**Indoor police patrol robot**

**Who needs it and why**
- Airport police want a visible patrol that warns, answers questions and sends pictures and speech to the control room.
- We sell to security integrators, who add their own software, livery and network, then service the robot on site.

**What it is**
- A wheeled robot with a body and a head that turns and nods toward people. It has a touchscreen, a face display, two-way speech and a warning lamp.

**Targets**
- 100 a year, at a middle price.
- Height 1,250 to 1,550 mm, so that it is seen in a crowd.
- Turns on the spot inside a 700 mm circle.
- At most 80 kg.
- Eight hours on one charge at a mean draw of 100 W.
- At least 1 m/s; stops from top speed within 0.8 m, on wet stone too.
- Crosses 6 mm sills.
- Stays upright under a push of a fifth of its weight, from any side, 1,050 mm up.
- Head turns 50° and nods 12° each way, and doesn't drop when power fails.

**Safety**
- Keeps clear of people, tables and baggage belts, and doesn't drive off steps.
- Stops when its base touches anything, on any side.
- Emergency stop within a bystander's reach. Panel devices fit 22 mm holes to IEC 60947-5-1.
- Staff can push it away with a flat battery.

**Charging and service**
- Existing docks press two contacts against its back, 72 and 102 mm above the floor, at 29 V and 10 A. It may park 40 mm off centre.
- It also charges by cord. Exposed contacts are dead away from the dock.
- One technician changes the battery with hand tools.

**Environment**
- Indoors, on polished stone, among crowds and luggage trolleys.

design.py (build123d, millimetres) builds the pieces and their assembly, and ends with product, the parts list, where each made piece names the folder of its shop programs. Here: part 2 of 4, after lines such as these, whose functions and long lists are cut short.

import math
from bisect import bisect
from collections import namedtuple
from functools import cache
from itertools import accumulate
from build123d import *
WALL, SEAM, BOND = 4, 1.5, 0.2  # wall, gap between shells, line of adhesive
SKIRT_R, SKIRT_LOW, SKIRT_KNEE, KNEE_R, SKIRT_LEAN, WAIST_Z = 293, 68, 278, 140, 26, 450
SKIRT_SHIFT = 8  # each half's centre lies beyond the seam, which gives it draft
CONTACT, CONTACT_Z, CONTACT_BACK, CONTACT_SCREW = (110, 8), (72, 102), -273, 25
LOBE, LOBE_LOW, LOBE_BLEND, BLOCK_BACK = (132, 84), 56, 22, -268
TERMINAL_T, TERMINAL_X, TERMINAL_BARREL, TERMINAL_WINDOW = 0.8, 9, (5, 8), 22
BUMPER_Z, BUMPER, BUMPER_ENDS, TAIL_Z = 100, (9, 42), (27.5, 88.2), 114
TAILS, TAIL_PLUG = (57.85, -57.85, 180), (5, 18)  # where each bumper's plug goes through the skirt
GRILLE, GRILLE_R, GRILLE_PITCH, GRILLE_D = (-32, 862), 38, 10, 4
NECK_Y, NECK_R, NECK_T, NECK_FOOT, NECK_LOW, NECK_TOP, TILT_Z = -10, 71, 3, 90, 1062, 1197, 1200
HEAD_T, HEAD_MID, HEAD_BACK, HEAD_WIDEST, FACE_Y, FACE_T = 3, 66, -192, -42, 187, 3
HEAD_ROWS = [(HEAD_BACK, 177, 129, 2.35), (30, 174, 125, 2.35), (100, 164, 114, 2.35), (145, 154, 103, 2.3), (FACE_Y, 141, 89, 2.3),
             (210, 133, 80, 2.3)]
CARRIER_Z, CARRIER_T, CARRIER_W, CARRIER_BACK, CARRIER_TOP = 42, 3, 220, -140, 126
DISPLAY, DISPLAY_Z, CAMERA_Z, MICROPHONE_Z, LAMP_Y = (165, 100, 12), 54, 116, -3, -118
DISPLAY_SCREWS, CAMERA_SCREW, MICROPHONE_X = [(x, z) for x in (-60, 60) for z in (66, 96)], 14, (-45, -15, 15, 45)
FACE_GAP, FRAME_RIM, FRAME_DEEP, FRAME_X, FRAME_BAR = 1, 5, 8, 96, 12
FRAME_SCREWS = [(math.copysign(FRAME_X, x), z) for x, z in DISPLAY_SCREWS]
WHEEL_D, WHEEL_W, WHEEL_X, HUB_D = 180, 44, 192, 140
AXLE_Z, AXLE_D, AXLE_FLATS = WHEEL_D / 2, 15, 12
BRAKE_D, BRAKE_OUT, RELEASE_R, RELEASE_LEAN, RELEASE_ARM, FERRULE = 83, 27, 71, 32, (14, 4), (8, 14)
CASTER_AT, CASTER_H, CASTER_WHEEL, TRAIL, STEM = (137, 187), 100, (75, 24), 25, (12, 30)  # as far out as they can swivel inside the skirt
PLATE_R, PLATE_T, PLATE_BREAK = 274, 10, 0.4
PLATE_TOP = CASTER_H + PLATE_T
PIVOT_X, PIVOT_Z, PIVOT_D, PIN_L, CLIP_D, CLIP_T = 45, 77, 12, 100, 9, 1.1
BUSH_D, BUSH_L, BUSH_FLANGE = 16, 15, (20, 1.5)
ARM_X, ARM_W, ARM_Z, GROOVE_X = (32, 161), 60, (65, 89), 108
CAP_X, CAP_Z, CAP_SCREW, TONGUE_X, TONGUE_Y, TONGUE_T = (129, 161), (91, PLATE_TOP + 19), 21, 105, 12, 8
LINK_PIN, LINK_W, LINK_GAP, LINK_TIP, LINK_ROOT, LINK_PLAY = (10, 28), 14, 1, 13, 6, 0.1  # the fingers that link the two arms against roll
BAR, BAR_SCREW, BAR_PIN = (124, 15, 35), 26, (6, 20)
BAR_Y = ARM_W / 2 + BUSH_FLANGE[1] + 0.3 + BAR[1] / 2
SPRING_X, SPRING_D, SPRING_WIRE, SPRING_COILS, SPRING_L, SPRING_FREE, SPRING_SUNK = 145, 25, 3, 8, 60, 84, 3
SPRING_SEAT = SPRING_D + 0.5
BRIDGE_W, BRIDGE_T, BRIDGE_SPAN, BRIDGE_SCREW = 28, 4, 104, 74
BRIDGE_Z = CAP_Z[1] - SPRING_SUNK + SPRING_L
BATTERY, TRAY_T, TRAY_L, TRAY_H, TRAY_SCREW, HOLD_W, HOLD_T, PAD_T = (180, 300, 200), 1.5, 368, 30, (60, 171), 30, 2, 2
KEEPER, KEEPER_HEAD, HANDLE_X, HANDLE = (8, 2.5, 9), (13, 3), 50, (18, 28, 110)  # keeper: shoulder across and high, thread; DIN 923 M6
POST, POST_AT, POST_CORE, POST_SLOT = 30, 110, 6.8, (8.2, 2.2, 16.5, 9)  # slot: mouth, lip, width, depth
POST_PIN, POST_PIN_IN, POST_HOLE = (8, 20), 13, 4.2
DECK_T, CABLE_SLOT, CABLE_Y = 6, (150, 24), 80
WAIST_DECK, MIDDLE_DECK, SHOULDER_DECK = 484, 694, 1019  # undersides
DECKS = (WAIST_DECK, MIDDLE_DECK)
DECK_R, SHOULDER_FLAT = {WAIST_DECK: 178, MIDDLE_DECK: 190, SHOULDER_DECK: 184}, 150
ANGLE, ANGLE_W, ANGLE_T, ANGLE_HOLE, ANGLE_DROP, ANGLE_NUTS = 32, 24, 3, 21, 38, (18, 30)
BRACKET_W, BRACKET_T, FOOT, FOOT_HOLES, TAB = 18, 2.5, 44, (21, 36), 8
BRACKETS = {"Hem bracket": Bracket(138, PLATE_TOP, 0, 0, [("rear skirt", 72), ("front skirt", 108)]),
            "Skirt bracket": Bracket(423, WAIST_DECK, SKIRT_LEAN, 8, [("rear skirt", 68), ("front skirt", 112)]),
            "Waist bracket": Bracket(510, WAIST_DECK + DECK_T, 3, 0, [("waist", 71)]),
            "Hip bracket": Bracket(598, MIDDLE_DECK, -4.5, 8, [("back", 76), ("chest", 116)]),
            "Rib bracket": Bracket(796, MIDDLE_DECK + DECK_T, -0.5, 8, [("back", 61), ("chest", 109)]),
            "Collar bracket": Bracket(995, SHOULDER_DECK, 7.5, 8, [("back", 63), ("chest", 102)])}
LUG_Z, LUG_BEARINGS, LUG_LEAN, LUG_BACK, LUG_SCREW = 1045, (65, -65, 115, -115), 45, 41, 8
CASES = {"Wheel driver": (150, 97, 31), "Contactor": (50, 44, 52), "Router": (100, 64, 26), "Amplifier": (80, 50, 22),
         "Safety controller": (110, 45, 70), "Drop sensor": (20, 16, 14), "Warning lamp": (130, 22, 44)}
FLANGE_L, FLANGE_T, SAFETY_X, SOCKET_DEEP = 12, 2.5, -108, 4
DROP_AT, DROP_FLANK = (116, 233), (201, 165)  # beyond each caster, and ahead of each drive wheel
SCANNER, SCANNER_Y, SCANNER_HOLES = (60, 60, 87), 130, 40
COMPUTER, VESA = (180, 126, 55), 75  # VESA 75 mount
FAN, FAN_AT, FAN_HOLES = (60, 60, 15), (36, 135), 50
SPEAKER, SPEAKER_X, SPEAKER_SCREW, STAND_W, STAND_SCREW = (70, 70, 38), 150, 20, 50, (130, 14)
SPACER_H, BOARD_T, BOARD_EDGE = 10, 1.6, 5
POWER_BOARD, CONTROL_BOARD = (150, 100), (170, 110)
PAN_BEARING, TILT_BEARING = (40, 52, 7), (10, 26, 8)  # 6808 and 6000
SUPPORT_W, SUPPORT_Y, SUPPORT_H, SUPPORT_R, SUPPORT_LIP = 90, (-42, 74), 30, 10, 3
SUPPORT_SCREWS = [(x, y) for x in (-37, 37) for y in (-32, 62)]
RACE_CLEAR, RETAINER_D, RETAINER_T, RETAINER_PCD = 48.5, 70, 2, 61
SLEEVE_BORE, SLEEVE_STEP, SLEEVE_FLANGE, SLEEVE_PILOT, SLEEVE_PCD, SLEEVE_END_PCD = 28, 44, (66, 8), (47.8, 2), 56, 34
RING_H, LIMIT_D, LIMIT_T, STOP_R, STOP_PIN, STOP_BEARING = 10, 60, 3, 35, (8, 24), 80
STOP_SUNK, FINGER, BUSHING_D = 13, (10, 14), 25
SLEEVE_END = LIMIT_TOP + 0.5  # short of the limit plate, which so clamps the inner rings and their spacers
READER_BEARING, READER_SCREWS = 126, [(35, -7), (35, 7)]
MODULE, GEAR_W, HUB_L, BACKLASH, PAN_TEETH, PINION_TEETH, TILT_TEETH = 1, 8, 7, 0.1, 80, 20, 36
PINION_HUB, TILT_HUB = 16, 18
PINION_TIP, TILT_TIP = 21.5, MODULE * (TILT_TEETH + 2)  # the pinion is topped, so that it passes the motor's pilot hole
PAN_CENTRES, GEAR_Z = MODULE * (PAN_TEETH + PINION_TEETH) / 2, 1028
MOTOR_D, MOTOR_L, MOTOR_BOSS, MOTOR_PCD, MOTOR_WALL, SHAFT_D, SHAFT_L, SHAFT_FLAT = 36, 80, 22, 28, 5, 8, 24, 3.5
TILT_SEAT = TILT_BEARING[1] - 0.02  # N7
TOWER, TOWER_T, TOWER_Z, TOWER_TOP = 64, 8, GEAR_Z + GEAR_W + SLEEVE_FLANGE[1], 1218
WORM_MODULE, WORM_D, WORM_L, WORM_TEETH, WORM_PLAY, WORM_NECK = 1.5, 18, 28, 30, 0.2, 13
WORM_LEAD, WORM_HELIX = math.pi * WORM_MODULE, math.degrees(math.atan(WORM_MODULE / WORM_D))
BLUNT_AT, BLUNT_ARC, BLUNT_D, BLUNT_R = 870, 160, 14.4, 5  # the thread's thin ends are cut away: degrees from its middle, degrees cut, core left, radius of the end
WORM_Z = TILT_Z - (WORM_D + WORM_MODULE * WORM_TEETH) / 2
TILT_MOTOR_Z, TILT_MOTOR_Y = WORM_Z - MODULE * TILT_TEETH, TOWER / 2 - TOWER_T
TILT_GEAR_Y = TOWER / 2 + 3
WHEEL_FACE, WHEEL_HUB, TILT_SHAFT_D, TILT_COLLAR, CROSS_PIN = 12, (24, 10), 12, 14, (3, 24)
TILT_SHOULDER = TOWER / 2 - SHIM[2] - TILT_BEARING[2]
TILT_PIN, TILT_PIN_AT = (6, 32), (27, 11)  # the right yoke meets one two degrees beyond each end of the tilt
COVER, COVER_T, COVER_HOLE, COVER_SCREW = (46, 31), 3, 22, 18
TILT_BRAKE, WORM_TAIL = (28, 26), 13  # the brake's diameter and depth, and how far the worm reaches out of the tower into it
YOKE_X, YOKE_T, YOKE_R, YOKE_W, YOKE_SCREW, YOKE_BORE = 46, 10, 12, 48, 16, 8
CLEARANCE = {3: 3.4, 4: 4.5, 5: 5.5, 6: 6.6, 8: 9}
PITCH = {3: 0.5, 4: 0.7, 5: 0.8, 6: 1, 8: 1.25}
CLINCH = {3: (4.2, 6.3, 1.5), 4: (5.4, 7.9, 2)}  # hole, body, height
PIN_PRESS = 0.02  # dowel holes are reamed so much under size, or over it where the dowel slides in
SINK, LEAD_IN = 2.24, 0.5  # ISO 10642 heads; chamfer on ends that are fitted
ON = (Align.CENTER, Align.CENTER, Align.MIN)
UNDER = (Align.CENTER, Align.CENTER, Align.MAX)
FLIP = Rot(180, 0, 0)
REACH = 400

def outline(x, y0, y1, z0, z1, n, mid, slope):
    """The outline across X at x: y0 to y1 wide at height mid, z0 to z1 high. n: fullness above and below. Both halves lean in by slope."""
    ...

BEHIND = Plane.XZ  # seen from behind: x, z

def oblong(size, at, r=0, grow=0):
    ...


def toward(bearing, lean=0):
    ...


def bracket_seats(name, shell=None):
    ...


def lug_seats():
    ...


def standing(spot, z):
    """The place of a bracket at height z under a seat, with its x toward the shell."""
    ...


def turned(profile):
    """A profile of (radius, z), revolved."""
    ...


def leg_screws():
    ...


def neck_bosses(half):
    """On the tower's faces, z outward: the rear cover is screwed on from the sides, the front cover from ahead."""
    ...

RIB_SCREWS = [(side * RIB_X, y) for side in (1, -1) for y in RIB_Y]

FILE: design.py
def make_shoulder_lug():
    rise, slant = LUG_Z - SHOULDER_DECK - DECK_T, math.radians(LUG_LEAN)
    dx, dz = TAB * math.sin(slant), TAB * math.cos(slant)
    with BuildPart() as lug:
        with BuildSketch(Plane.XZ):
            Polygon((-22, 0), (dx - 3, 0), (dx, rise - dz), (-dx, rise + dz), (-14, rise + dz), (-22, 4), align=None)
        extrude(amount=6, both=True)
        with Locations((-LUG_BACK + 9, 0, 0)):
            Box(30, 2 * LUG_SCREW + 10, 4, align=ON)
        with Locations((-LUG_BACK, LUG_SCREW), (-LUG_BACK, -LUG_SCREW)):
            Cylinder(CLEARANCE[4] / 2, 4, align=ON, mode=Mode.SUBTRACT)
        with Locations(Pos(0, 0, rise) * Rot(0, 90 - LUG_LEAN, 0)):
            Cylinder(2.5, 10, align=UNDER, mode=Mode.SUBTRACT)
    return lug.part


# ======================================================================== Bent sheet

# the middle line of the sheet in x and z, its width and thickness, holes (x, y, z, d) on that line, and a fork (depth, width) in its first end
Strip = namedtuple("Strip", "line width t holes fork", defaults=[None])


def leg_of(strip, hole):
    """Which straight of a strip a hole lies in."""
    point, ends = Vector(hole[0], hole[2]), [Vector(*p) for p in strip.line]
    return min(range(len(ends) - 1), key=lambda k: (point - ends[k]).length + (point - ends[k + 1]).length - (ends[k + 1] - ends[k]).length)


def bend_radius(t):
    return t if t < 3 else 1.5 * t


def bent(strip):
    with BuildPart() as sheet:
        with BuildSketch(Plane.XZ):
            with BuildLine():
                FilletPolyline(*strip.line, radius=bend_radius(strip.t) + strip.t / 2)
            trace(line_width=strip.t)
        extrude(amount=strip.width / 2, both=True)
        for hole in strip.holes:
            (x0, z0), (x1, z1) = strip.line[leg_of(strip, hole):][:2]
            with Locations(Plane(hole[:3], z_dir=(z0 - z1, 0, x1 - x0))):
                Cylinder(hole[3] / 2, strip.t + 0.2, mode=Mode.SUBTRACT)
        if strip.fork:
            with BuildSketch(Plane.XY.shift_origin((strip.line[0][0], 0, 0)).offset(strip.line[0][1])):
                SlotCenterToCenter(2 * strip.fork[0], strip.fork[1])
            extrude(amount=strip.t, both=True, mode=Mode.SUBTRACT)
    return sheet.part


def bracket_strip(name):
    """A foot on the deck, a leg, and a tab that lies against the shell."""
    spec, t = BRACKETS[name], BRACKET_T
    rise, lean = spec.z - spec.deck, math.radians(spec.lean)
    way = math.copysign(1, rise)
    hole = Vector(0, rise) - Vector(math.cos(lean), math.sin(lean)) * t / 2
    along = Vector(-math.sin(lean), math.cos(lean)) * way
    tip, root = hole + along * TAB, hole - along * (TAB + 6)
    slant = lean - way * math.radians(spec.splay)
    corner = root.X + (root.Y - way * t / 2) * math.tan(slant)
    line = [(corner - FOOT, way * t / 2), (corner, way * t / 2), *([(root.X, root.Y)] if spec.splay else []), (tip.X, tip.Y)]
    return Strip(line, BRACKET_W, t, [*((corner - x, 0, way * t / 2, CLEARANCE[4]) for x in FOOT_HOLES), (hole.X, 0, hole.Y, CLINCH[4][0])])


def bracket_places(name):
    return [standing(spot, BRACKETS[name].deck) for spot in bracket_seats(name)]


def foot_screws(name):
    """On the free face of each foot, with z away from the deck."""
    return [place * Pos(x, 0, 2 * z) * (FLIP if z < 0 else Rot(0, 0, 0)) for place in bracket_places(name) for x, _, z, _ in bracket_strip(name).holes[:2]]


def make_bracket(name):
    return bent(bracket_strip(name))


def bridge_strip():
    x, low, top = BRIDGE_SPAN / 2 + BRIDGE_T / 2, BRIDGE_T / 2, BRIDGE_Z - PLATE_TOP + BRIDGE_T / 2
    return Strip([(-BRIDGE_SCREW - 12, low), (-x, low), (-x, top), (x, top), (x, low), (BRIDGE_SCREW + 12, low)], BRIDGE_W, BRIDGE_T,
                 [(-BRIDGE_SCREW, 0, low, CLEARANCE[6]), (BRIDGE_SCREW, 0, low, CLEARANCE[6]), (0, 0, top, CLEARANCE[5])])


def make_spring_bridge():
    return bent(bridge_strip())


def tray_screws():
    """Two behind the battery, the strap's screw in front, and its keeper behind; nothing else stands in the battery's way forward."""
    x, y = TRAY_SCREW
    return [(x, -y), (-x, -y), (0, y), (0, -y)]


def tray_strip():
    x, low = BATTERY[0] / 2 + 1.5 * TRAY_T + 0.25, TRAY_T / 2
    return Strip([(-x, TRAY_H), (-x, low), (x, low), (x, TRAY_H)], TRAY_L, TRAY_T, [(*at, low, CLEARANCE[6]) for at in tray_screws()])


def make_battery_tray():
    return bent(tray_strip())


def hold_strip():
    """Its rear foot is a fork under the keeper's head: with the front skirt off and one screw out, strap and battery slide out together."""
    x, low, top = BATTERY[1] / 2 + 0.5 + HOLD_T / 2, HOLD_T / 2, BATTERY[2] + PAD_T + HOLD_T / 2
    return Strip([(-TRAY_L / 2, low), (-x, low), (-x, top), (x, top), (x, low), (TRAY_L / 2, low)], HOLD_W, HOLD_T,
                 [(TRAY_SCREW[1], 0, low, CLEARANCE[6])], (TRAY_L / 2 - TRAY_SCREW[1], KEEPER[0] + 0.5))


def make_battery_strap():
    return bent(hold_strip())


def angle_strip():
    t = ANGLE_T / 2
    return Strip([(ANGLE, -t), (t, -t), (t, -ANGLE_DROP)], ANGLE_W, ANGLE_T, [(ANGLE_HOLE, 0, -t, CLEARANCE[6]), *((t, 0, -z, CLINCH[4][0]) for z in ANGLE_NUTS)])


def make_deck_angle():
    return bent(angle_strip())


def stand_strip():
    t, rise = BRACKET_T / 2, GRILLE[1] - MIDDLE_DECK - DECK_T
    return Strip([(STAND_SCREW[0] - 12, t), (SPEAKER_X - t, t), (SPEAKER_X - t, rise + SPEAKER_SCREW + 10)], STAND_W, BRACKET_T,
                 [*((STAND_SCREW[0], side * STAND_SCREW[1], t, CLEARANCE[4]) for side in (1, -1)),
                  *((SPEAKER_X - t, 0, rise + side * SPEAKER_SCREW, CLEARANCE[4]) for side in (1, -1)), (SPEAKER_X - t, 0, rise, 14)])


def make_speaker_stand():
    return bent(stand_strip())


CARRIER_FRONT = FACE_Y - 0.5 - FACE_T - DISPLAY[2]
CARRIER_PLACE = Rot(0, 0, 90)  # the strip's x is the head's y
YOKE_SCREWS = [(side * (YOKE_X + YOKE_T / 2), end * YOKE_SCREW) for side in (1, -1) for end in (1, -1)]
CAMERA_SCREWS = [(side * CAMERA_SCREW, CAMERA_Z - 2) for side in (1, -1)]
CARRIER_WAY = (0, -56)


def carrier_strip():
    z, y = CARRIER_Z + CARRIER_T / 2, CARRIER_FRONT - CARRIER_T / 2
    floor = [*((*at, CLEARANCE[4]) for at in RIB_SCREWS + YOKE_SCREWS),
             *((x, LAMP_Y, CLINCH[4][0]) for x, _ in flange_holes("Warning lamp")), (*CARRIER_WAY, 76), (45, 95, 70), (-45, 95, 70)]
    wall = [*((*at, CLEARANCE[3]) for at in DISPLAY_SCREWS + CAMERA_SCREWS + FRAME_SCREWS), (0, 80, 24), (0, CAMERA_Z - 2, 12)]
    return Strip([(CARRIER_BACK, z), (y, z), (y, CARRIER_TOP)], CARRIER_W, CARRIER_T,
                 [*((v, -u, z, d) for u, v, d in floor), *((y, -u, v, d) for u, v, d in wall)])


def make_head_carrier():
    return bent(carrier_strip())


# ======================================================================== Plates

Bore = namedtuple("Bore", "place d depth kind")  # z of place points out of the work; kind: drill, tap, sink, or ream and pin (drilled), which have a lead-in
SIDES = (Rot(0, 0, 0), Rot(0, 0, 180))  # right and left running gear


def corners(x, y):
    return [(x, -y), (x, y), (-x, y), (-x, -y)]


def circle_of(pcd, first=45, count=4):
    return [(pcd / 2 * math.cos(a := math.radians(first + 360 * k / count)), pcd / 2 * math.sin(a)) for k in range(count)]


def flange_holes(name):
    return [(side * (CASES[name][0] + FLANGE_L) / 2, 0) for side in (1, -1)]


def cutters(bores):
    """Holes as the tools leave them; a tapped hole is drilled three pitches deeper than its thread."""
    shapes = []
    for place, d, depth, kind in bores:
        r = d / 2
        if kind == "sink":
            profile = [(SINK * r, 0), (CLEARANCE[d] / 2, CLEARANCE[d] / 2 - SINK * r), (CLEARANCE[d] / 2, -depth), (0, -depth)]
        elif kind == "tap":
            core, end = (d - PITCH[d]) / 2, depth + 3 * PITCH[d]
            profile = [(r, 0), (r, -depth), (core, -depth), (core, -end), (0, -end - 0.6 * core)]
        else:
            mouth = [(r, 0)] if kind == "drill" else [(r + LEAD_IN, 0), (r, -LEAD_IN)]
            profile = [*mouth, (r, -depth), (0, -depth - 0.6 * r)]
        shapes.append(place * turned([(0, 0), *profile]))
    return shapes


def taps(places, d, top, depth):
    return [Bore(Pos(*(tuple(p.position) if isinstance(p, Location) else p)[:2], top), d, depth, "tap") for p in places]


def plate(sketch, t, bores=()):
    with BuildPart() as part:
        extrude(sketch, amount=t)
        if bores:
            add(cutters(bores), mode=Mode.SUBTRACT)
    return part.part


def drop_spots():
    return [*corners(*DROP_AT), *corners(*DROP_FLANK)[1:3]]


def post_pins():
    """Each stands in a slot of its post, and clocks it."""
    return corners(POST_AT, POST_AT - POST_PIN_IN)


def bar_pins():
    """They set the two pivot bars' bores in line."""
    return [(0, BAR_Y), (0, -BAR_Y)]


def case_places():
    under_waist, under_middle = Pos(0, 0, WAIST_DECK), Pos(0, 0, MIDDLE_DECK)
    return {"Wheel driver": [under_waist * FLIP], "Contactor": [under_waist * Pos(120, 0) * Rot(0, 0, 90) * FLIP],
            "Router": [Pos(0, -135, MIDDLE_DECK + DECK_T)], "Amplifier": [under_middle * Pos(0, -135) * FLIP],
            "Safety controller": [Pos(SAFETY_X, 0, WAIST_DECK + DECK_T) * Rot(0, 0, 90)],
            "Drop sensor": [Pos(x, y, PLATE_TOP) * Rot(0, 0, math.degrees(math.atan2(x, -y))) for x, y in drop_spots()], "Warning lamp": [Pos(0, LAMP_Y, CARRIER_Z + CARRIER_T)]}


def case_screws(*names):
    return [place * Pos(*at, FLANGE_T) for name in names for place in case_places()[name] for at in flange_holes(name)]


def bridge_screws():
    return [side * Pos(SPRING_X, end * BRIDGE_SCREW, PLATE_TOP + BRIDGE_T) for side in SIDES for end in (1, -1)]


def base_sketch():
    with BuildSketch() as base:
        Circle(PLATE_R)
        with Locations(*SIDES):
            with Locations((WHEEL_X + 2, 0)):
                RectangleRounded(WHEEL_W + 22, WHEEL_D + 12, 8, mode=Mode.SUBTRACT)
            with Locations((SPRING_X + 4, 0)):
                RectangleRounded(50, ARM_W + 6, 4, mode=Mode.SUBTRACT)
            with Locations((GROOVE_X + 7, -6)):
                RectangleRounded(32, 32, 6, mode=Mode.SUBTRACT)
        with Locations((0, -PLATE_R)):
            RectangleRounded(LOBE[0] + 12, 50, 8, mode=Mode.SUBTRACT)
        with Locations(*drop_spots()):
            Circle(6, mode=Mode.SUBTRACT)
        with Locations(*corners(POST_AT, POST_AT)):
            Circle(CLEARANCE[8] / 2, mode=Mode.SUBTRACT)
        with Locations(*corners(*CASTER_AT)):
            Circle(STEM[0] / 2 + 0.5, mode=Mode.SUBTRACT)
    return base.sketch


def base_bores():
    return [*taps([*bridge_screws(), *tray_screws()], 6, PLATE_T, PLATE_T),
            *taps([*foot_screws("Hem bracket"), *case_screws("Drop sensor"), *leg_screws()], 4, PLATE_T, PLATE_T),
            *(Bore(Pos(*at, PLATE_T), pin[0] - PIN_PRESS, PLATE_T, "ream") for pin, spots in ((POST_PIN, post_pins()), (BAR_PIN, bar_pins())) for at in spots),
            *(Bore(Pos(*at, PLATE_T), 6, PLATE_T, "sink") for at in corners(BAR_SCREW, BAR_Y))]


def base_exits():
    """Where the tapped and reamed holes come out underneath: centre and diameter. The pivot bars cover the countersunk ones."""
    return [(tuple(place.position)[:2], d) for place, d, _, kind in base_bores() if kind != "sink"]


def make_base_plate():
    """Its cut edges are broken on both faces, and its drilled holes underneath, where a hand reaches them."""
    with BuildPart() as base:
        extrude(base_sketch(), amount=PLATE_T)
        chamfer(base.edges().filter_by(Plane.XY), PLATE_BREAK)
        add(cutters(base_bores()), mode=Mode.SUBTRACT)
        add([Pos(*at) * turned([(0, 0), (d / 2 + PLATE_BREAK, 0), (0, d / 2 + PLATE_BREAK)]) for at, d in base_exits()], mode=Mode.SUBTRACT)
    return base.part


def angle_places(deck):
    return [Pos(x, y - math.copysign(POST / 2, y), deck) * Rot(0, 0, -math.copysign(90, y)) for x, y in corners(POST_AT, POST_AT)]


def angle_screws(deck):
    return [place * Pos(ANGLE_HOLE, 0, -ANGLE_T) * FLIP for place in angle_places(deck)]


def angle_nuts():
    """On the inside of each angle's leg, z away from its post."""
    return [place * Pos(ANGLE_T, 0, -z) * Rot(0, 90, 0) for deck in DECKS for place in angle_places(deck) for z in ANGLE_NUTS]


def board_holes(size):
    x, y = size[0] / 2 - BOARD_EDGE, size[1] / 2 - BOARD_EDGE
    return [*corners(x, y), (10, y), (10, -y)]


def scanner_screws():
    return [Pos(u, end * SCANNER_Y + v, WAIST_DECK) * FLIP for end in (-1, 1) for u, v in corners(SCANNER_HOLES / 2, SCANNER_HOLES / 2)]


def fan_screws():
    return [Pos(side * FAN_AT[0] + u, FAN_AT[1] + v, MIDDLE_DECK + DECK_T + FAN[2]) for side in (1, -1) for u, v in corners(FAN_HOLES / 2, FAN_HOLES / 2)[::2]]


def stand_places():
    return [Pos(0, GRILLE[0], MIDDLE_DECK + DECK_T) * side for side in SIDES]


def stand_screws():
    return [place * Pos(x, y, BRACKET_T) for place in stand_places() for x, y, _, _ in stand_strip().holes[:2]]


def lug_screws():
    return [standing(spot, SHOULDER_DECK + DECK_T) * Pos(-LUG_BACK, side * LUG_SCREW, 4) for spot in lug_seats() for side in (1, -1)]


def deck_sketch(deck):
    with BuildSketch() as sketch:
        Circle(DECK_R[deck])
        if deck == SHOULDER_DECK:
            with Locations(*corners(POST_AT, POST_AT)):
                Circle(CLEARANCE[8] / 2, mode=Mode.SUBTRACT)
            with Locations((0, NECK_Y)):
                Circle(RETAINER_D / 2 + 3, mode=Mode.SUBTRACT)
                with Locations((0, PAN_CENTRES)):
                    Circle(MOTOR_D / 2 + 2, mode=Mode.SUBTRACT)
                with Locations(*SUPPORT_SCREWS):
                    Circle(CLEARANCE[5] / 2, mode=Mode.SUBTRACT)
            with Locations((0, -115), (88, -5), (-88, -5), (0, 105)):
                Circle(33, mode=Mode.SUBTRACT)
            with Locations((0, SHOULDER_FLAT)):
                Rectangle(REACH, REACH, align=(Align.CENTER, Align.MIN), mode=Mode.SUBTRACT)
        else:
            near, far = POST_AT - POST / 2 - 0.5, POST_AT + POST / 2 + 1
            with PolarLocations(0, 4):
                Polygon((near, near), (far, near), (far + 50, near + 50), (near + 50, far + 50), (near, far), align=None, mode=Mode.SUBTRACT)
            with Locations((0, CABLE_Y), (0, -CABLE_Y)):
                SlotOverall(*CABLE_SLOT, mode=Mode.SUBTRACT)
        if deck == MIDDLE_DECK:
            with Locations(FAN_AT, (-FAN_AT[0], FAN_AT[1])):
                Circle(FAN[0] / 2 - 2, mode=Mode.SUBTRACT)
    return sketch.sketch


def deck_bores(deck):
    feet = [p for name, spec in BRACKETS.items() if spec.deck in (deck, deck + DECK_T) for p in foot_screws(name)]
    if deck == SHOULDER_DECK:
        return taps(feet + lug_screws(), 4, DECK_T, DECK_T)
    if deck == WAIST_DECK:
        fixed, board, plain = case_screws("Wheel driver", "Contactor", "Safety controller"), POWER_BOARD, [tuple(p.position)[:2] for p in scanner_screws()]
    else:
        fixed, board, plain = case_screws("Router", "Amplifier") + fan_screws() + stand_screws(), CONTROL_BOARD, corners(VESA / 2, VESA / 2)
    return [*taps(feet + fixed, 4, DECK_T, DECK_T), *taps(angle_screws(deck), 6, DECK_T, DECK_T), *taps(board_holes(board), 3, DECK_T, DECK_T),
            *(Bore(Pos(*at, DECK_T), CLEARANCE[4], DECK_T, "drill") for at in plain)]


def make_deck(deck):
    return plate(deck_sketch(deck), DECK_T, deck_bores(deck))


def post_outline():
    """A 30 x 30 profile with an 8 mm slot in each face."""
    mouth, lip, width, depth = POST_SLOT
    h = POST / 2
    slot = [(mouth / 2, h), (mouth / 2, h - lip), (width / 2, h - lip), (width / 2, h - lip - 2.5), (4, h - depth)]
    side = [(h - 1, h), *slot, *[(-x, y) for x, y in slot[::-1]], (1 - h, h)]
    return [(x * c - y * s, x * s + y * c) for c, s in ((1, 0), (0, 1), (-1, 0), (0, -1)) for x, y in side]


POST_L = SHOULDER_DECK - PLATE_TOP


def post_bores():
    """A thread in each end, and the cross holes that set the decks' heights."""
    return [*(Bore(place, 8, 22, "tap") for place in (Pos(0, 0, POST_L), FLIP)),
            *(Bore(Pos(0, POST_SLOT[3] - POST / 2, deck - z - PLATE_TOP) * Rot(90, 0, 0), POST_HOLE, POST - 2 * POST_SLOT[3] + 1, "drill") for deck in DECKS for z in ANGLE_NUTS)]


def make_post():
    with BuildSketch() as profile:
        Polygon(*post_outline(), align=None)
        Circle(POST_CORE / 2, mode=Mode.SUBTRACT)
    return plate(profile.sketch, POST_L, post_bores())


def contact_sketch():
    with BuildSketch() as contact:
        with Locations((0, SKIRT_SHIFT)):
            Circle(SKIRT_R + 1)
        with Locations((0, CONTACT_BACK - 20)):
            Rectangle(CONTACT[0], 40, mode=Mode.INTERSECT)
    return contact.sketch


def contact_bores():
    return [Bore(Pos(side * CONTACT_SCREW, CONTACT_BACK, CONTACT[1] / 2) * Rot(-90, 0, 0), 4, 7, "tap") for side in (1, 0, -1)]


def make_charging_strip():
    return plate(contact_sketch(), CONTACT[1], contact_bores())


FACE_PLANE = Plane.XZ.offset(0.5 - FACE_Y)


def face_edge(inset):
    _, a, c, n = next(row for row in HEAD_ROWS if row[0] == FACE_Y)
    a, c = (size - HEAD_T - FACE_GAP - inset for size in (a, c))
    return Face(Plane.YZ.to_local_coords(outline(0, -a, a, HEAD_MID - c, HEAD_MID + c, (n, n), HEAD_MID, math.tan(math.radians(1.5)))))


def face_sketch():
    with BuildSketch() as face:
        add(face_edge(0))
        with Locations(*[(x, MICROPHONE_Z) for x in MICROPHONE_X]):
            Circle(1.5, mode=Mode.SUBTRACT)
    return face.sketch


def make_face_glass():
    return plate(face_sketch(), FACE_T)


def make_face_frame():
    """Screwed to the carrier, it backs the glass all round its rim and on both sides of the display."""
    with BuildPart() as frame:
        with BuildSketch():
            add(face_edge(FRAME_RIM - 1))
            with Locations((FRAME_X, HEAD_MID), (-FRAME_X, HEAD_MID)):
                Rectangle(FRAME_BAR, REACH, mode=Mode.INTERSECT)
        extrude(amount=DISPLAY[2], dir=(0, 0, 1))
        extrude(face_edge(0) - face_edge(FRAME_RIM), amount=FRAME_DEEP, dir=(0, 0, 1))
        with Locations(*[(*at, DISPLAY[2]) for at in FRAME_SCREWS]):
            Cylinder(2, 7, align=UNDER, mode=Mode.SUBTRACT)
    return frame.part


def board(size):
    with BuildSketch() as sketch:
        RectangleRounded(*size, 3)
        with Locations(*board_holes(size)):
            Circle(1.6, mode=Mode.SUBTRACT)
    return plate(sketch.sketch, BOARD_T)


def make_power_board():
    return board(POWER_BOARD)


def make_control_board():
    return board(CONTROL_BOARD)


# ======================================================================== Suspension

GROOVE_W, GROOVE_DEEP = AXLE_D + 0.2, ARM_Z[1] - AXLE_Z + AXLE_FLATS / 2
ARM_WINDOW = ((36, 36), (80, 0), 6)
LINK_PLACE = Pos(0, LINK_GAP, PIVOT_Z) * Rot(-90, 0, 0)  # midway between the two pivots, z along the pin


def arm_bores():
    return [*taps([(SPRING_X, side * CAP_SCREW) for side in (1, -1)], 8, ARM_Z[1], ARM_Z[1] - ARM_Z[0]),
            Bore(Pos(PIVOT_X, -ARM_W / 2, PIVOT_Z) * Rot(90, 0, 0), BUSH_D, ARM_W, "ream"), Bore(LINK_PLACE * Pos(0, 0, LINK_W), LINK_PIN[0] - PIN_PRESS, LINK_W, "ream")]


def arm_sketch():
    """Two fingers reach past the robot's middle and lie between those of the other arm."""
    (root, end), w = ARM_X, ARM_W / 2
    with BuildSketch() as sketch:
        Polygon((end, -w), (end, w), (root, w), (root, LINK_GAP + LINK_W), (-LINK_TIP, LINK_GAP + LINK_W), (-LINK_TIP, LINK_GAP), (root, LINK_GAP),
                (root, LINK_W - w), (-LINK_TIP, LINK_W - w), (-LINK_TIP, -w), align=None)
        roots = [v for v in sketch.vertices() if v.X == root and v.Y < w]
        fillet(roots, LINK_ROOT)
        fillet([v for v in sketch.vertices() if v.X >= root and abs(v.Y) == w], 3)
    return sketch.sketch


def fork_sketch():
    """In x and z: the outer finger's open slot for the other arm's pin, with a lead-in at its mouth."""
    with BuildSketch() as sketch:
        SlotCenterPoint((-LINK_TIP / 2, PIVOT_Z), (1, PIVOT_Z), LINK_PIN[0] + LINK_PLAY)
        with Locations((-LINK_TIP - 6, PIVOT_Z)):
            Circle(8.5)
    return sketch.sketch


def groove_sketch():
    return oblong((100, GROOVE_W), (GROOVE_X + 50, 0), 6)


def make_swing_arm():
    """Each arm's pin runs greased in the other's fork, so both wheels rise and drop together and the robot can't heel on its springs."""
    with BuildPart() as arm:
        extrude(Plane.XY.offset(ARM_Z[0]) * arm_sketch(), amount=ARM_Z[1] - ARM_Z[0])
        extrude(Plane.XY.offset(ARM_Z[1]) * groove_sketch(), amount=-GROOVE_DEEP, mode=Mode.SUBTRACT)
        extrude(oblong(*ARM_WINDOW), amount=REACH, mode=Mode.SUBTRACT)
        extrude(Plane.XZ * fork_sketch(), amount=ARM_W, dir=(0, -1, 0), mode=Mode.SUBTRACT)
        add(cutters(arm_bores()), mode=Mode.SUBTRACT)
    return arm.part


def cap_sketch(tongue=True):
    """The tongue lands on the upper buffer when the wheel drops."""
    (x0, x1), w = CAP_X, ARM_W / 2
    with BuildSketch() as sketch:
        Polygon((x0, -w), (x1, -w), (x1, w), *([(TONGUE_X, w), (TONGUE_X, TONGUE_Y), (x0, TONGUE_Y)] if tongue else [(x0, w)]), align=None)
        fillet([v for v in sketch.vertices() if (v.X, v.Y) == (x0, TONGUE_Y)] or sketch.vertices().sort_by(Axis.X)[-1], 6.5 if tongue else 3)
    return sketch.sketch


def cap_bores():
    return [Bore(Pos(SPRING_X, side * CAP_SCREW, CAP_Z[1]), CLEARANCE[8], CAP_Z[1] - CAP_Z[0], "drill") for side in (1, -1)]


def make_axle_cap():
    with BuildPart() as cap:
        extrude(Plane.XY.offset(CAP_Z[0]) * cap_sketch(), amount=CAP_Z[1] - CAP_Z[0])
        with Locations((CAP_X[0], 0, CAP_Z[1] - TONGUE_T)):
            Box(60, 2 * ARM_W, 60, align=(Align.MAX, Align.CENTER, Align.MAX), mode=Mode.SUBTRACT)
        extrude(Plane.XY.offset(CAP_Z[0]) * groove_sketch(), amount=GROOVE_DEEP, mode=Mode.SUBTRACT)
        with Locations((SPRING_X, 0, CAP_Z[1])):
            Cylinder(SPRING_SEAT / 2, SPRING_SUNK, align=UNDER, mode=Mode.SUBTRACT)
        add(cutters(cap_bores()), mode=Mode.SUBTRACT)
    return cap.part


def bar_bores():
    return [*taps([(side * BAR_SCREW, 0) for side in (1, -1)], 6, 0, 18), Bore(Pos(0, 0, 0), BAR_PIN[0] + PIN_PRESS, BAR_PIN[1] - PLATE_T + 2, "ream"),
            *(Bore(Pos(side * PIVOT_X, -BAR[1] / 2, PIVOT_Z - CASTER_H) * Rot(90, 0, 0), PIVOT_D, BAR[1], "ream") for side in (1, -1))]


def make_pivot_bar():
    with BuildPart() as bar:
        Box(*BAR, align=UNDER)
        add(cutters(bar_bores()), mode=Mode.SUBTRACT)
    return bar.part


CLIP_Y = BAR_Y + BAR[1] / 2 + 0.4
PIN_FIT = PIVOT_D - 0.09  # the bushes close by 0.03 as they are pressed in


def pin_profile():
    r, end, groove = PIN_FIT / 2, PIN_L / 2 + 1, CLIP_Y + CLIP_T + 0.05
    half = [(r, CLIP_Y), (CLIP_D / 2, CLIP_Y), (CLIP_D / 2, groove), (r, groove), (r, end - LEAD_IN), (r - LEAD_IN, end), (0, end)]
    return [(r, -z) for r, z in half[::-1]] + half


def make_pivot_pin():
    return turned(pin_profile())


def bush_profile():
    bore, r, (flange, t) = PIVOT_D / 2, BUSH_D / 2 + 0.02, BUSH_FLANGE
    return [(bore, -t), (flange / 2, -t), (flange / 2, 0), (r, 0), (r, BUSH_L - LEAD_IN), (r - LEAD_IN, BUSH_L), (bore, BUSH_L)]


def make_pivot_bush():
    return turned(bush_profile())


SEAT_L = 10


def spigot_profile():
    r = SPRING_D / 2 - SPRING_WIRE - 0.5
    return [(0, 0), (r, 0), (r, SEAT_L - 2), (r - 2, SEAT_L), (0, SEAT_L)]


def spigot_bores():
    return [Bore(FLIP, 5, SEAT_L, "tap")]


def make_spring_spigot():
    with BuildPart() as spigot:
        add(turned(spigot_profile()))
        add(cutters(spigot_bores()), mode=Mode.SUBTRACT)
    return spigot.part


def make_wheel_spring():
    return ring(SPRING_D - 2 * SPRING_WIRE, SPRING_D, SPRING_L)


def ring(bore, outside, height):
    with BuildPart() as part:
        Cylinder(outside / 2, height, align=ON)
        Cylinder(bore / 2, height, align=ON, mode=Mode.SUBTRACT)
    return part.part


# ======================================================================== Neck

def stop_pins():
    return [(STOP_R * toward(side * STOP_BEARING).X, STOP_R * toward(STOP_BEARING).Y) for side in (1, -1)]


READER_PLACE = Rot(0, 0, READER_BEARING - 90) * FLIP

def pan_motor_screws():
    """Three of the motor's four holes, those that a key reaches beside the pan gear."""
    return circle_of(MOTOR_PCD, 0)[:3]


def support_sketch():
    return oblong((SUPPORT_W, SUPPORT_Y[1] - SUPPORT_Y[0]), (0, sum(SUPPORT_Y) / 2), SUPPORT_R)


def support_bores():
    return [*taps(SUPPORT_SCREWS, 5, SUPPORT_H, 12), *taps(circle_of(RETAINER_PCD), 3, SUPPORT_H, 8),
            *(Bore(Pos(x, y + PAN_CENTRES, SUPPORT_H), CLEARANCE[3], MOTOR_WALL + 1, "drill") for x, y in pan_motor_screws()),
            *(Bore(Pos(*at) * FLIP, STOP_PIN[0] - PIN_PRESS, STOP_SUNK + 2, "ream") for at in stop_pins()), *(Bore(READER_PLACE * Pos(*at), 3, 8, "tap") for at in READER_SCREWS)]


def make_neck_support():
    with BuildPart() as support:
        extrude(support_sketch(), amount=SUPPORT_H)
        Cylinder(RACE_CLEAR / 2, SUPPORT_H, align=ON, mode=Mode.SUBTRACT)
        with Locations((0, 0, SUPPORT_LIP)):
            Cylinder(PAN_BEARING[1] / 2, SUPPORT_H, align=ON, mode=Mode.SUBTRACT)
        with Locations((0, PAN_CENTRES)):
            Cylinder(MOTOR_D / 2 + 0.5, SUPPORT_H - MOTOR_WALL, align=ON, mode=Mode.SUBTRACT)
            Cylinder(MOTOR_BOSS / 2, SUPPORT_H, align=ON, mode=Mode.SUBTRACT)
        chamfer([e for e in support.edges().filter_by(GeomType.CIRCLE).group_by(Axis.Z)[-1] if e.radius > 2 * SUPPORT_R], LEAD_IN)
        add(cutters(support_bores()), mode=Mode.SUBTRACT)
    return support.part


def sleeve_profile():
    """From its lower end; heights as in the robot."""
    bore, seat_r, step, flange, pilot = SLEEVE_BORE / 2, PAN_BEARING[0] / 2, SLEEVE_STEP / 2, SLEEVE_FLANGE[0] / 2, SLEEVE_PILOT[0] / 2
    low, under, top = SLEEVE_END, GEAR_Z + GEAR_W, TOWER_Z + SLEEVE_PILOT[1]
    return [(bore, low), (seat_r - LEAD_IN, low), (seat_r, low + LEAD_IN), (seat_r, SHOULDER_DECK), (step, SHOULDER_DECK), (step, under), (flange, under),
            (flange, TOWER_Z), (pilot, TOWER_Z), (pilot, top - LEAD_IN), (pilot - LEAD_IN, top), (bore, top)]


def sleeve_bores():
    return [*(Bore(Pos(*at, TOWER_Z), CLEARANCE[4], SLEEVE_FLANGE[1], "drill") for at in circle_of(SLEEVE_PCD, 0)),
            *(Bore(Pos(*at, SLEEVE_END) * FLIP, 3, 8, "tap") for at in circle_of(SLEEVE_END_PCD))]


def make_neck_sleeve():
    with BuildPart() as sleeve:
        add(turned(sleeve_profile()))
        add(cutters(sleeve_bores()), mode=Mode.SUBTRACT)
    return sleeve.part


# the two spacers are faced to one length, so that no clamping force goes through the balls; the outer one centres the inner for the sleeve
BEARING_SPACER = (SLEEVE_STEP + 0.6, PAN_BEARING[1] - 0.1, SUPPORT_H - SUPPORT_LIP - 2 * PAN_BEARING[2])
SLEEVE_RING = (PAN_BEARING[0] + 0.1, SLEEVE_STEP, RING_H)
INNER_SPACER = (*SLEEVE_RING[:2], BEARING_SPACER[2])


def make_bearing_spacer():
    return ring(*BEARING_SPACER)


def make_inner_spacer():
    return ring(*INNER_SPACER)


def make_sleeve_ring():
    return ring(*SLEEVE_RING)


def retainer_sketch():
    with BuildSketch() as sketch:
        Circle(RETAINER_D / 2)
        Circle(RACE_CLEAR / 2, mode=Mode.SUBTRACT)
        with Locations(*circle_of(RETAINER_PCD)):
            Circle(CLEARANCE[3] / 2, mode=Mode.SUBTRACT)
    return sketch.sketch


def make_bearing_retainer():
    return plate(retainer_sketch(), RETAINER_T)


def limit_sketch():
    """Its finger meets a pin five degrees beyond each end of the pan."""
    with BuildSketch() as sketch:
        Circle(LIMIT_D / 2)
        with Locations((0, -STOP_R)):
            RectangleRounded(*FINGER, 2)
        Circle(BUSHING_D / 2, mode=Mode.SUBTRACT)
        with Locations(*circle_of(SLEEVE_END_PCD)):
            Circle(CLEARANCE[3] / 2, mode=Mode.SUBTRACT)
    return sketch.sketch


def make_limit_plate():
    return plate(limit_sketch(), LIMIT_T)


def gear_sketch(module, teeth, outside=None):
    """Involute teeth at 20 degrees, the first on +x."""
    pitch = module * teeth / 2
    base, tip, root = pitch * math.cos(math.radians(20)), outside / 2 if outside else pitch + module, pitch - 1.25 * module
    involute = lambda r: math.tan(a := math.acos(min(base / r, 1))) - a
    half = lambda r: (math.pi * module - 2 * BACKLASH) / (4 * pitch) + involute(pitch) - involute(r)
    at = lambda r, a: (r * math.cos(a), r * math.sin(a), 0)
    radii, edges = (root, pitch, tip), []
    for k in range(teeth):
        a, step = 2 * math.pi * k / teeth, 2 * math.pi / teeth
        edges += [Edge.make_three_point_arc(*(at(r, a - half(r)) for r in radii)), Edge.make_line(at(tip, a - half(tip)), at(tip, a + half(tip))),
                  Edge.make_three_point_arc(*(at(r, a + half(r)) for r in radii[::-1])), Edge.make_line(at(root, a + half(root)), at(root, a + step - half(root)))]
    return Face(Wire(edges))


def pan_gear_bores():
    return [Bore(Pos(*at, GEAR_W), CLEARANCE[4], GEAR_W, "drill") for at in circle_of(SLEEVE_PCD, 0)]


PAN_GEAR_BORE = SLEEVE_STEP + 0.05


def make_pan_gear():
    with BuildPart() as gear:
        extrude(gear_sketch(MODULE, PAN_TEETH), amount=GEAR_W, dir=(0, 0, 1))
        Cylinder(PAN_GEAR_BORE / 2, GEAR_W, align=ON, mode=Mode.SUBTRACT)
        add(cutters(pan_gear_bores()), mode=Mode.SUBTRACT)
    return gear.part


def set_screw_bores(hub):
    return [Bore(Pos(0, hub / 2, HUB_L / 2) * Rot(-90, 0, 0), 4, hub / 2 - 2, "tap")]


def hubbed_gear(teeth, hub, tip):
    """Hub below, teeth above; a set screw bears on the shaft's flat."""
    with BuildPart() as gear:
        Cylinder(hub / 2, HUB_L, align=ON)
        extrude(Pos(0, 0, HUB_L) * gear_sketch(MODULE, teeth, tip), amount=GEAR_W, dir=(0, 0, 1))
        Cylinder(SHAFT_D / 2, HUB_L + GEAR_W, align=ON, mode=Mode.SUBTRACT)
        add(cutters(set_screw_bores(hub)), mode=Mode.SUBTRACT)
    return gear.part


def make_pan_pinion():
    return hubbed_gear(PINION_TEETH, PINION_HUB, PINION_TIP)


def make_tilt_gear():
    return hubbed_gear(TILT_TEETH, TILT_HUB, TILT_TIP)


WORM_END, WORM_STEP = TILT_GEAR_Y + HUB_L + GEAR_W, TILT_GEAR_Y
WORM_ROOT = WORM_D / 2 - 1.25 * WORM_MODULE
WORM_GAP = WORM_LEAD / 2 + WORM_PLAY - 2.5 * WORM_MODULE * math.tan(math.radians(20))  # at the root


def worm_profile():
    end, seat_r, neck, tip = SHAFT_D / 2 - 0.015, TILT_BEARING[0] / 2, WORM_NECK / 2, WORM_D / 2 + WORM_MODULE
    wall, h, tail = TILT_SHOULDER, WORM_L / 2, TOWER / 2 + WORM_TAIL
    return [(0, -tail), (seat_r - LEAD_IN, -tail), (seat_r, LEAD_IN - tail), (seat_r, -wall), (neck, -wall), (neck, -h), (tip, -h), (tip, h), (neck, h),
            (neck, wall), (seat_r, wall), (seat_r, WORM_STEP - LEAD_IN), (seat_r - LEAD_IN, WORM_STEP), (end, WORM_STEP), (end, WORM_END - LEAD_IN),
            (end - LEAD_IN, WORM_END), (0, WORM_END)]


def make_worm():
    """The thread starts blunt at both ends, at its full thickness."""
    depth = 2.25 * WORM_MODULE + 0.5
    mouth = WORM_GAP / 2 + depth * math.tan(math.radians(20))
    with BuildPart() as groove:
        with BuildSketch(Plane.XZ):
            Polygon((WORM_ROOT, -WORM_GAP / 2), (WORM_ROOT + depth, -mouth), (WORM_ROOT + depth, mouth), (WORM_ROOT, WORM_GAP / 2), align=None)
        sweep(path=Edge.make_helix(WORM_LEAD, WORM_LEAD, WORM_D / 2), is_frenet=True)
    with BuildPart() as relief:
        with BuildSketch():
            SlotArc(Edge.make_circle(BLUNT_D / 2 + BLUNT_R, start_angle=-BLUNT_ARC / 4, end_angle=BLUNT_ARC / 4), 2 * BLUNT_R)
        extrude(amount=WORM_LEAD)
    with BuildPart() as worm:
        add(turned(worm_profile()).rotate(Axis.Z, 130))
        for turn in range(-4, 4):
            add(Pos(0, 0, turn * WORM_LEAD) * groove.part, mode=Mode.SUBTRACT)
        for angle in (BLUNT_AT + BLUNT_ARC / 4, BLUNT_AT + 3 * BLUNT_ARC / 4):
            in_groove = Pos(0, 0, WORM_LEAD * angle / 360) * Rot(0, 0, angle)
            with Locations(in_groove, FLIP * in_groove):
                add(relief.part, mode=Mode.SUBTRACT)
        with Locations((0, SHAFT_FLAT, WORM_STEP + 1)):
            Box(SHAFT_D, SHAFT_D, SHAFT_L, align=(Align.CENTER, Align.MIN, Align.MIN), mode=Mode.SUBTRACT)
    return worm.part


def wheel_bores():
    return [Bore(Pos(WHEEL_HUB[0] / 2, 0, (WHEEL_FACE + WHEEL_HUB[1]) / 2) * Rot(0, 90, 0), CROSS_PIN[0], WHEEL_HUB[0], "pin")]


def make_worm_wheel():
    twist = math.degrees(WHEEL_FACE * math.tan(math.radians(WORM_HELIX)) / (WORM_MODULE * WORM_TEETH / 2))
    teeth = Pos(0, 0, -WHEEL_FACE / 2) * Rot(0, 0, -twist / 2) * gear_sketch(WORM_MODULE, WORM_TEETH)
    with BuildPart() as wheel:
        add(Solid.extrude_linear_with_rotation(teeth, (0, 0, 0), (0, 0, WHEEL_FACE), twist))
        with Locations((0, 0, WHEEL_FACE / 2)):
            Cylinder(WHEEL_HUB[0] / 2, WHEEL_HUB[1], align=ON)
        Cylinder(TILT_SHAFT_D / 2, TOWER, mode=Mode.SUBTRACT)
        add(cutters(wheel_bores()), mode=Mode.SUBTRACT)
    return wheel.part


def shaft_end(r):
    """From a shoulder of radius r over a bearing's seat to a yoke's."""
    seat_r, tip, end = TILT_BEARING[0] / 2, YOKE_BORE / 2 - 0.015, YOKE_X + YOKE_T
    return [(r, TILT_SHOULDER - 0.3), (r - 0.3, TILT_SHOULDER), (seat_r, TILT_SHOULDER), (seat_r, TOWER / 2), (seat_r - 0.015, TOWER / 2 + 0.5), (seat_r - 0.015, YOKE_X),
            (tip, YOKE_X), (tip, end - LEAD_IN), (tip - LEAD_IN, end), (0, end)]


COLLAR_Z = WHEEL_FACE / 2 + WHEEL_HUB[1]


def shaft_profile():
    """The worm wheel stops on a collar and each yoke on a step, where their cross holes meet the shaft's."""
    r = TILT_SHAFT_D / 2 - 0.015
    return [*((r, -z) for r, z in shaft_end(r)[::-1]), (r, COLLAR_Z), (TILT_COLLAR / 2, COLLAR_Z), *shaft_end(TILT_COLLAR / 2)]


def shaft_bores():
    return [Bore(Pos(TILT_SHAFT_D / 2, 0, (WHEEL_FACE + WHEEL_HUB[1]) / 2) * Rot(0, 90, 0), CROSS_PIN[0], TILT_SHAFT_D, "pin"),
            *(Bore(Pos(0, YOKE_BORE / 2, side * (YOKE_X + YOKE_T / 2)) * Rot(-90, 0, 0), CROSS_PIN[0], YOKE_BORE, "pin") for side in (1, -1))]


def make_tilt_shaft():
    with BuildPart() as shaft:
        add(turned(shaft_profile()))
        add(cutters(shaft_bores()), mode=Mode.SUBTRACT)
    return shaft.part


def yoke_sketch():
    w, r = YOKE_W / 2, YOKE_R
    with BuildSketch() as sketch:
        with BuildLine():
            Polyline((r, 0), (r, 8), (w, CARRIER_Z - 16), (w, CARRIER_Z), (-w, CARRIER_Z), (-w, CARRIER_Z - 16), (-r, 8), (-r, 0))
            ThreePointArc((-r, 0), (0, -r), (r, 0))
        make_face()
    return sketch.sketch


def yoke_bores():
    return [Bore(Pos(YOKE_R, 0, YOKE_T / 2) * Rot(0, 90, 0), CROSS_PIN[0], 2 * YOKE_R, "pin"), Bore(FLIP, YOKE_BORE, YOKE_T, "ream"),
            *(Bore(Pos(side * YOKE_SCREW, CARRIER_Z, YOKE_T / 2) * Rot(-90, 0, 0), 4, 10, "tap") for side in (1, -1))]


def make_head_yoke():
    return plate(yoke_sketch(), YOKE_T, yoke_bores())


def cover_sketch():
    with BuildSketch() as sketch:
        SlotOverall(*COVER)
        Circle(COVER_HOLE / 2, mode=Mode.SUBTRACT)
        with Locations((COVER_SCREW, 0), (-COVER_SCREW, 0)):
            Circle(CLEARANCE[3] / 2, mode=Mode.SUBTRACT)
    return sketch.sketch


def make_bearing_cover():
    return plate(cover_sketch(), COVER_T)


def tower_seats():
    """The outer face of each of the four bearing seats: front, rear, right, left."""
    return [Rot(0, 0, turn) * Pos(0, -TOWER / 2, z) * Rot(90, 0, 0) for turn, z in ((180, WORM_Z), (0, WORM_Z), (90, TILT_Z), (-90, TILT_Z))]


TILT_MOTOR_PLACE = Pos(0, TILT_MOTOR_Y, TILT_MOTOR_Z) * Rot(-90, 0, 0)


def tower_notch():
    """Room for the worm wheel, in the front and rear walls; in x and z."""
    return oblong((TOWER - 2 * TOWER_T, 80), (0, WORM_Z + COVER[1] / 2 + 42), 7)


def tower_window():
    """The motor and the cables pass through the back."""
    return oblong((42, 84), (0, TILT_MOTOR_Z + MOTOR_D / 2 - 41), 8)


def cover_screws():
    return [place * Pos(side * COVER_SCREW, 0) for place in tower_seats() for side in (1, -1)]


def tilt_pins():
    return [Pos(TOWER / 2, end * TILT_PIN_AT[0], TILT_Z + TILT_PIN_AT[1]) * Rot(0, 90, 0) for end in (1, -1)]


def tower_bores():
    return [*(Bore(place, TILT_PIN[0] - PIN_PRESS, TOWER_T, "ream") for place in tilt_pins()),
            *(Bore(place, 3, TOWER_T, "tap") for place in cover_screws()), *(Bore(place, 3, 7, "tap") for half in ("rear", "front") for place in neck_bosses(half)),
            *(Bore(Pos(*at, TOWER_Z) * FLIP, 4, 12, "tap") for at in circle_of(SLEEVE_PCD, 0)),
            *(Bore(TILT_MOTOR_PLACE * Pos(*at, TOWER_T), CLEARANCE[3], TOWER_T, "drill") for at in circle_of(MOTOR_PCD))]


def make_neck_tower():
    with BuildPart() as tower:
        with BuildSketch(Plane.XY.offset(TOWER_Z)):
            Rectangle(TOWER, TOWER)
            Rectangle(TOWER - 2 * TOWER_T, TOWER - 2 * TOWER_T, mode=Mode.SUBTRACT)
        extrude(amount=TOWER_TOP - TOWER_Z)
        extrude(BEHIND * tower_notch(), amount=TOWER, both=True, mode=Mode.SUBTRACT)
        extrude(BEHIND * tower_window(), amount=TOWER, mode=Mode.SUBTRACT)
        with Locations(*tower_seats()):
            Cylinder(TILT_SEAT / 2, TOWER_T, align=UNDER, mode=Mode.SUBTRACT)
            Cone(TILT_SEAT / 2, TILT_SEAT / 2 + LEAD_IN, LEAD_IN, align=UNDER, mode=Mode.SUBTRACT)
        with Locations(TILT_MOTOR_PLACE):
            Cylinder(MOTOR_BOSS / 2, TOWER_T, align=ON, mode=Mode.SUBTRACT)
        add(cutters(tower_bores()), mode=Mode.SUBTRACT)
    return tower.part


# ======================================================================== Bought parts; their insides are left out

@cache
def make_screw(name):
    standard, size = name.split()
    d, length = (float(v) for v in size.lstrip("M").split("x"))
    r = d / 2
    head = {"ISO4762": [(r, 0), (0.75 * d + 0.5, 0), (0.75 * d + 0.5, d), (0, d)],
            "ISO7380": [(r, 0), (0.875 * d + 0.3 * (d < 6), 0), (0.8 * d, 0.25 * d), (0.4 * d, 0.55 * d), (0, 0.55 * d)],
            "ISO10642": [(r, r - SINK * r), (SINK * r, 0), (0, 0)], "ISO4026": [(r, 0), (0, 0)]}[standard]
    with BuildPart() as screw:
        add(turned([(0, -length), (0.8 * r, -length), (r, 0.2 * r - length), *head]))
        with BuildSketch(Plane.XY.offset(head[-1][1])):
            RegularPolygon(0.3 * d, 6, major_radius=False)
        extrude(amount=-0.35 * d, mode=Mode.SUBTRACT)
    return screw.part


def make_clinch_nut(d):
    hole, body, height = CLINCH[d]
    return turned([(d / 2, -0.9), (hole / 2, -0.9), (hole / 2, 0), (body / 2, 0), (body / 2, height), (d / 2, height)])


def make_insert(d, length):
    return turned([(d / 2, 0), (d / 2 + 0.5, 0), (d / 2 + 0.5, -length), (d / 2, -length)])


def rod(d, length, align=ON):
    with BuildPart() as part:
        Cylinder(d / 2, length, align=align)
    return part.part


def make_clip():
    with BuildPart() as clip:
        add(ring(CLIP_D, 18.5, CLIP_T))
        with Locations((10, 0, 0)):
            Box(20, CLIP_D - 1.4, 4, mode=Mode.SUBTRACT)
    return clip.part


def race(bearing):
    return 43.4 if bearing == PAN_BEARING else 15.1


def make_inner_ring(bearing):
    return ring(bearing[0], race(bearing), bearing[2])


def make_outer_ring(bearing):
    """With its balls and seals, which lie a little inside the faces."""
    inner, lip, r, w = race(bearing) / 2 + 0.05, bearing[1] / 2 - 1.7, bearing[1] / 2, bearing[2]
    return turned([(inner, 0.3), (lip, 0.3), (lip, 0), (r, 0), (r, w), (lip, w), (lip, w - 0.3), (inner, w - 0.3)])


def make_cross_pin():
    r, end = CROSS_PIN[0] / 2, CROSS_PIN[1] / 2
    return turned([(0.6 * r, -end), (0.8 * r, -end), (r, 0.6 - end), (r, end - 0.6), (0.8 * r, end), (0.6 * r, end)])


def make_strap_keeper():
    (d, shoulder, thread), (head, high) = KEEPER, KEEPER_HEAD
    with BuildPart() as screw:
        add(turned([(0, -thread), (2.4, -thread), (3, 0.6 - thread), (3, 0), (d / 2, 0), (d / 2, shoulder), (head / 2, shoulder), (head / 2, shoulder + high), (0, shoulder + high)]))
        with Locations((0, 0, shoulder + high)):
            Box(1.6, head + 1, 1.5, align=UNDER, mode=Mode.SUBTRACT)
    return screw.part


def make_ring_terminal():
    with BuildPart() as terminal:
        with BuildSketch():
            SlotCenterPoint((TERMINAL_X / 2, 0), (0, 0), CONTACT[1])
            Circle(CLEARANCE[4] / 2, mode=Mode.SUBTRACT)
        extrude(amount=TERMINAL_T)
        with Locations((TERMINAL_X, 0)):
            Cylinder(TERMINAL_BARREL[0] / 2, TERMINAL_BARREL[1], align=ON)
    return terminal.part


def make_board_spacer():
    with BuildPart() as spacer:
        with BuildSketch():
            RegularPolygon(2.75, 6, major_radius=False)
        extrude(amount=SPACER_H)
        Cylinder(1.5, 5, align=UNDER)
        with Locations((0, 0, SPACER_H)):
            Cylinder(1.5, 7, align=UNDER, mode=Mode.SUBTRACT)
    return spacer.part


def hexagon(flats, height, bore=0):
    with BuildPart() as part:
        with BuildSketch():
            RegularPolygon(flats / 2, 6, major_radius=False)
            if bore:
                Circle(bore / 2, mode=Mode.SUBTRACT)
        extrude(amount=height)
    return part.part


def make_lock_nut():
    with BuildPart() as nut:
        add(hexagon(18, 10.8, STEM[0]))
        add(turned([(STEM[0] / 2, 10.8), (8.4, 10.8), (7.2, 14.4), (STEM[0] / 2, 14.4)]))
    return nut.part


def make_caster_stem():
    r, top = STEM[0] / 2, CASTER_H + STEM[1]
    with BuildPart() as stem:
        add(turned([(0, top), (r - 1, top), (r, top - 1), (r, 95), (22, 95), (22, 91), (6, 91), (6, 86), (14, 86), (14, 83), (0, 83)]))
        add(Pos(0, 0, 95) * hexagon(27, CASTER_H - 95))
    return stem.part


def make_caster_fork():
    r, w = CASTER_WHEEL[0] / 2, CASTER_WHEEL[1] / 2 + 1
    with BuildPart() as fork:
        add(turned([(6.05, 86.05), (23, 86.05), (23, 90.95), (6.05, 90.95)]))
        with BuildSketch(Plane.YZ.offset(w + 2), Plane.YZ.offset(-w - 5)):
            Polygon((14, 88), (-14, 88), (-TRAIL - 12, r + 14), (-TRAIL - 9, r - 8), (-TRAIL + 8, r - 8), (14, 72), align=None)
        extrude(amount=3)
        with Locations(Pos(0, -TRAIL, r) * Rot(0, 90, 0)):
            Cylinder(4, 2 * w + 18)
            with Locations((0, 0, w + 1.5), (0, 0, -w - 1.5)):
                Cylinder(7, 4.8)
    return fork.part


def make_caster_wheel():
    r, w = CASTER_WHEEL[0] / 2, CASTER_WHEEL[1] / 2
    with BuildPart() as wheel:
        Cylinder(r, 2 * w)
        fillet(wheel.edges().filter_by(GeomType.CIRCLE), 6)
        add([turned([(10, side * w), (12, side * (w - 4)), (r - 13, side * (w - 4)), (r - 11, side * w)]) for side in (1, -1)], mode=Mode.SUBTRACT)
        Cylinder(4.05, 2 * w, mode=Mode.SUBTRACT)
    return wheel.part


FERRULE_PLACE = Rot(0, 0, 180 - RELEASE_LEAN) * Pos(RELEASE_R, 0, -BRAKE_OUT) * FLIP


def make_hub_stator():
    """Along z, from the middle of the wheel. The lead leaves through the hollow axle; the brake is on the inner side, with a guide for the wire that pulls it open."""
    r, end, brake = AXLE_D / 2, CAP_X[0] + 2 - WHEEL_X, BRAKE_D / 2
    with BuildPart() as stator:
        add(turned([(3.5, end), (r, end), (r, -BRAKE_OUT), (brake, -BRAKE_OUT), (brake, -12), (60, -12), (60, 10), (r, 10), (r, 15), (0, 15), (0, -30), (3.5, -30)]))
        with Locations(*[(side * (AXLE_FLATS / 2 + 2), 0, CAP_X[1] + 0.2 - WHEEL_X) for side in (1, -1)]):
            Box(4, AXLE_D, 60, align=UNDER, mode=Mode.SUBTRACT)
        with BuildSketch(Plane(FERRULE_PLACE)):
            SlotCenterPoint((-RELEASE_R / 3, 0), (0, 0), RELEASE_ARM[0])
        extrude(amount=-RELEASE_ARM[1])
        with Locations(FERRULE_PLACE):
            Cylinder(FERRULE[0] / 2, FERRULE[1], align=ON)
    return stator.part


def make_hub_rotor():
    r, w, bore, brake = HUB_D / 2, WHEEL_W / 2, AXLE_D / 2 + 0.03, BRAKE_D / 2 + 0.03
    return turned([(brake, 3 - w), (r - 6, 3 - w), (r - 4, 1 - w), (r, 1 - w), (r, w - 1), (r - 6, w - 1), (r - 10, w - 6), (30, w - 6), (24, w), (0, w),
                   (0, 15.1), (bore, 15.1), (bore, 10.1), (60.5, 10.1), (60.5, -12.1), (brake, -12.1)])


def make_tyre():
    with BuildPart() as tyre:
        Cylinder(WHEEL_D / 2, WHEEL_W)
        fillet(tyre.edges().filter_by(GeomType.CIRCLE), 12)
        Cylinder(HUB_D / 2, WHEEL_W, mode=Mode.SUBTRACT)
    return tyre.part


def bumper(span):
    """A switching edge, centred behind, with ends that switch too and a plug in its back."""
    inner = SKIRT_R + BOND
    with BuildPart() as edge:
        with BuildSketch(Plane.XZ.rotated((0, 0, -90 - span / 2)).shift_origin((0, 0, 0))):
            with Locations((inner + BUMPER[0] / 2, BUMPER_Z)):
                Rectangle(*BUMPER)
        revolve(axis=Axis.Z, revolution_arc=span)
        fillet([e for e in edge.edges().filter_by(GeomType.LINE) if abs(e.length - BUMPER[0]) < 0.01], 3)
        with Locations(Pos(0, -inner - 1, TAIL_Z) * Rot(-90, 0, 0)):
            Cylinder(TAIL_PLUG[0] / 2, TAIL_PLUG[1] + 1, align=ON)
    return edge.part


def make_rear_bumper():
    return bumper(BUMPER_ENDS[1] - BUMPER_ENDS[0])


def make_front_bumper():
    return bumper(2 * BUMPER_ENDS[1])


def socket(length):
    """A keyed socket, standing on z = 0."""
    with BuildPart() as part:
        Box(length, 12, 6, align=ON)
        with Locations((0, 0, 1)):
            Box(length - 2, 10, 5, align=ON, mode=Mode.SUBTRACT)
        with Locations((0, 4.5, 0)):
            Box(2, 1.5, 6, align=ON)
    return part.part


def sunk_socket(length, width=7):
    """The room of a keyed socket that is let into a face on z = 0."""
    with BuildPart() as room:
        Box(length, width, SOCKET_DEEP, align=UNDER)
        with Locations((length / 2, width / 2)):
            Box(2, 2, SOCKET_DEEP, align=UNDER, mode=Mode.SUBTRACT)
    return room.part
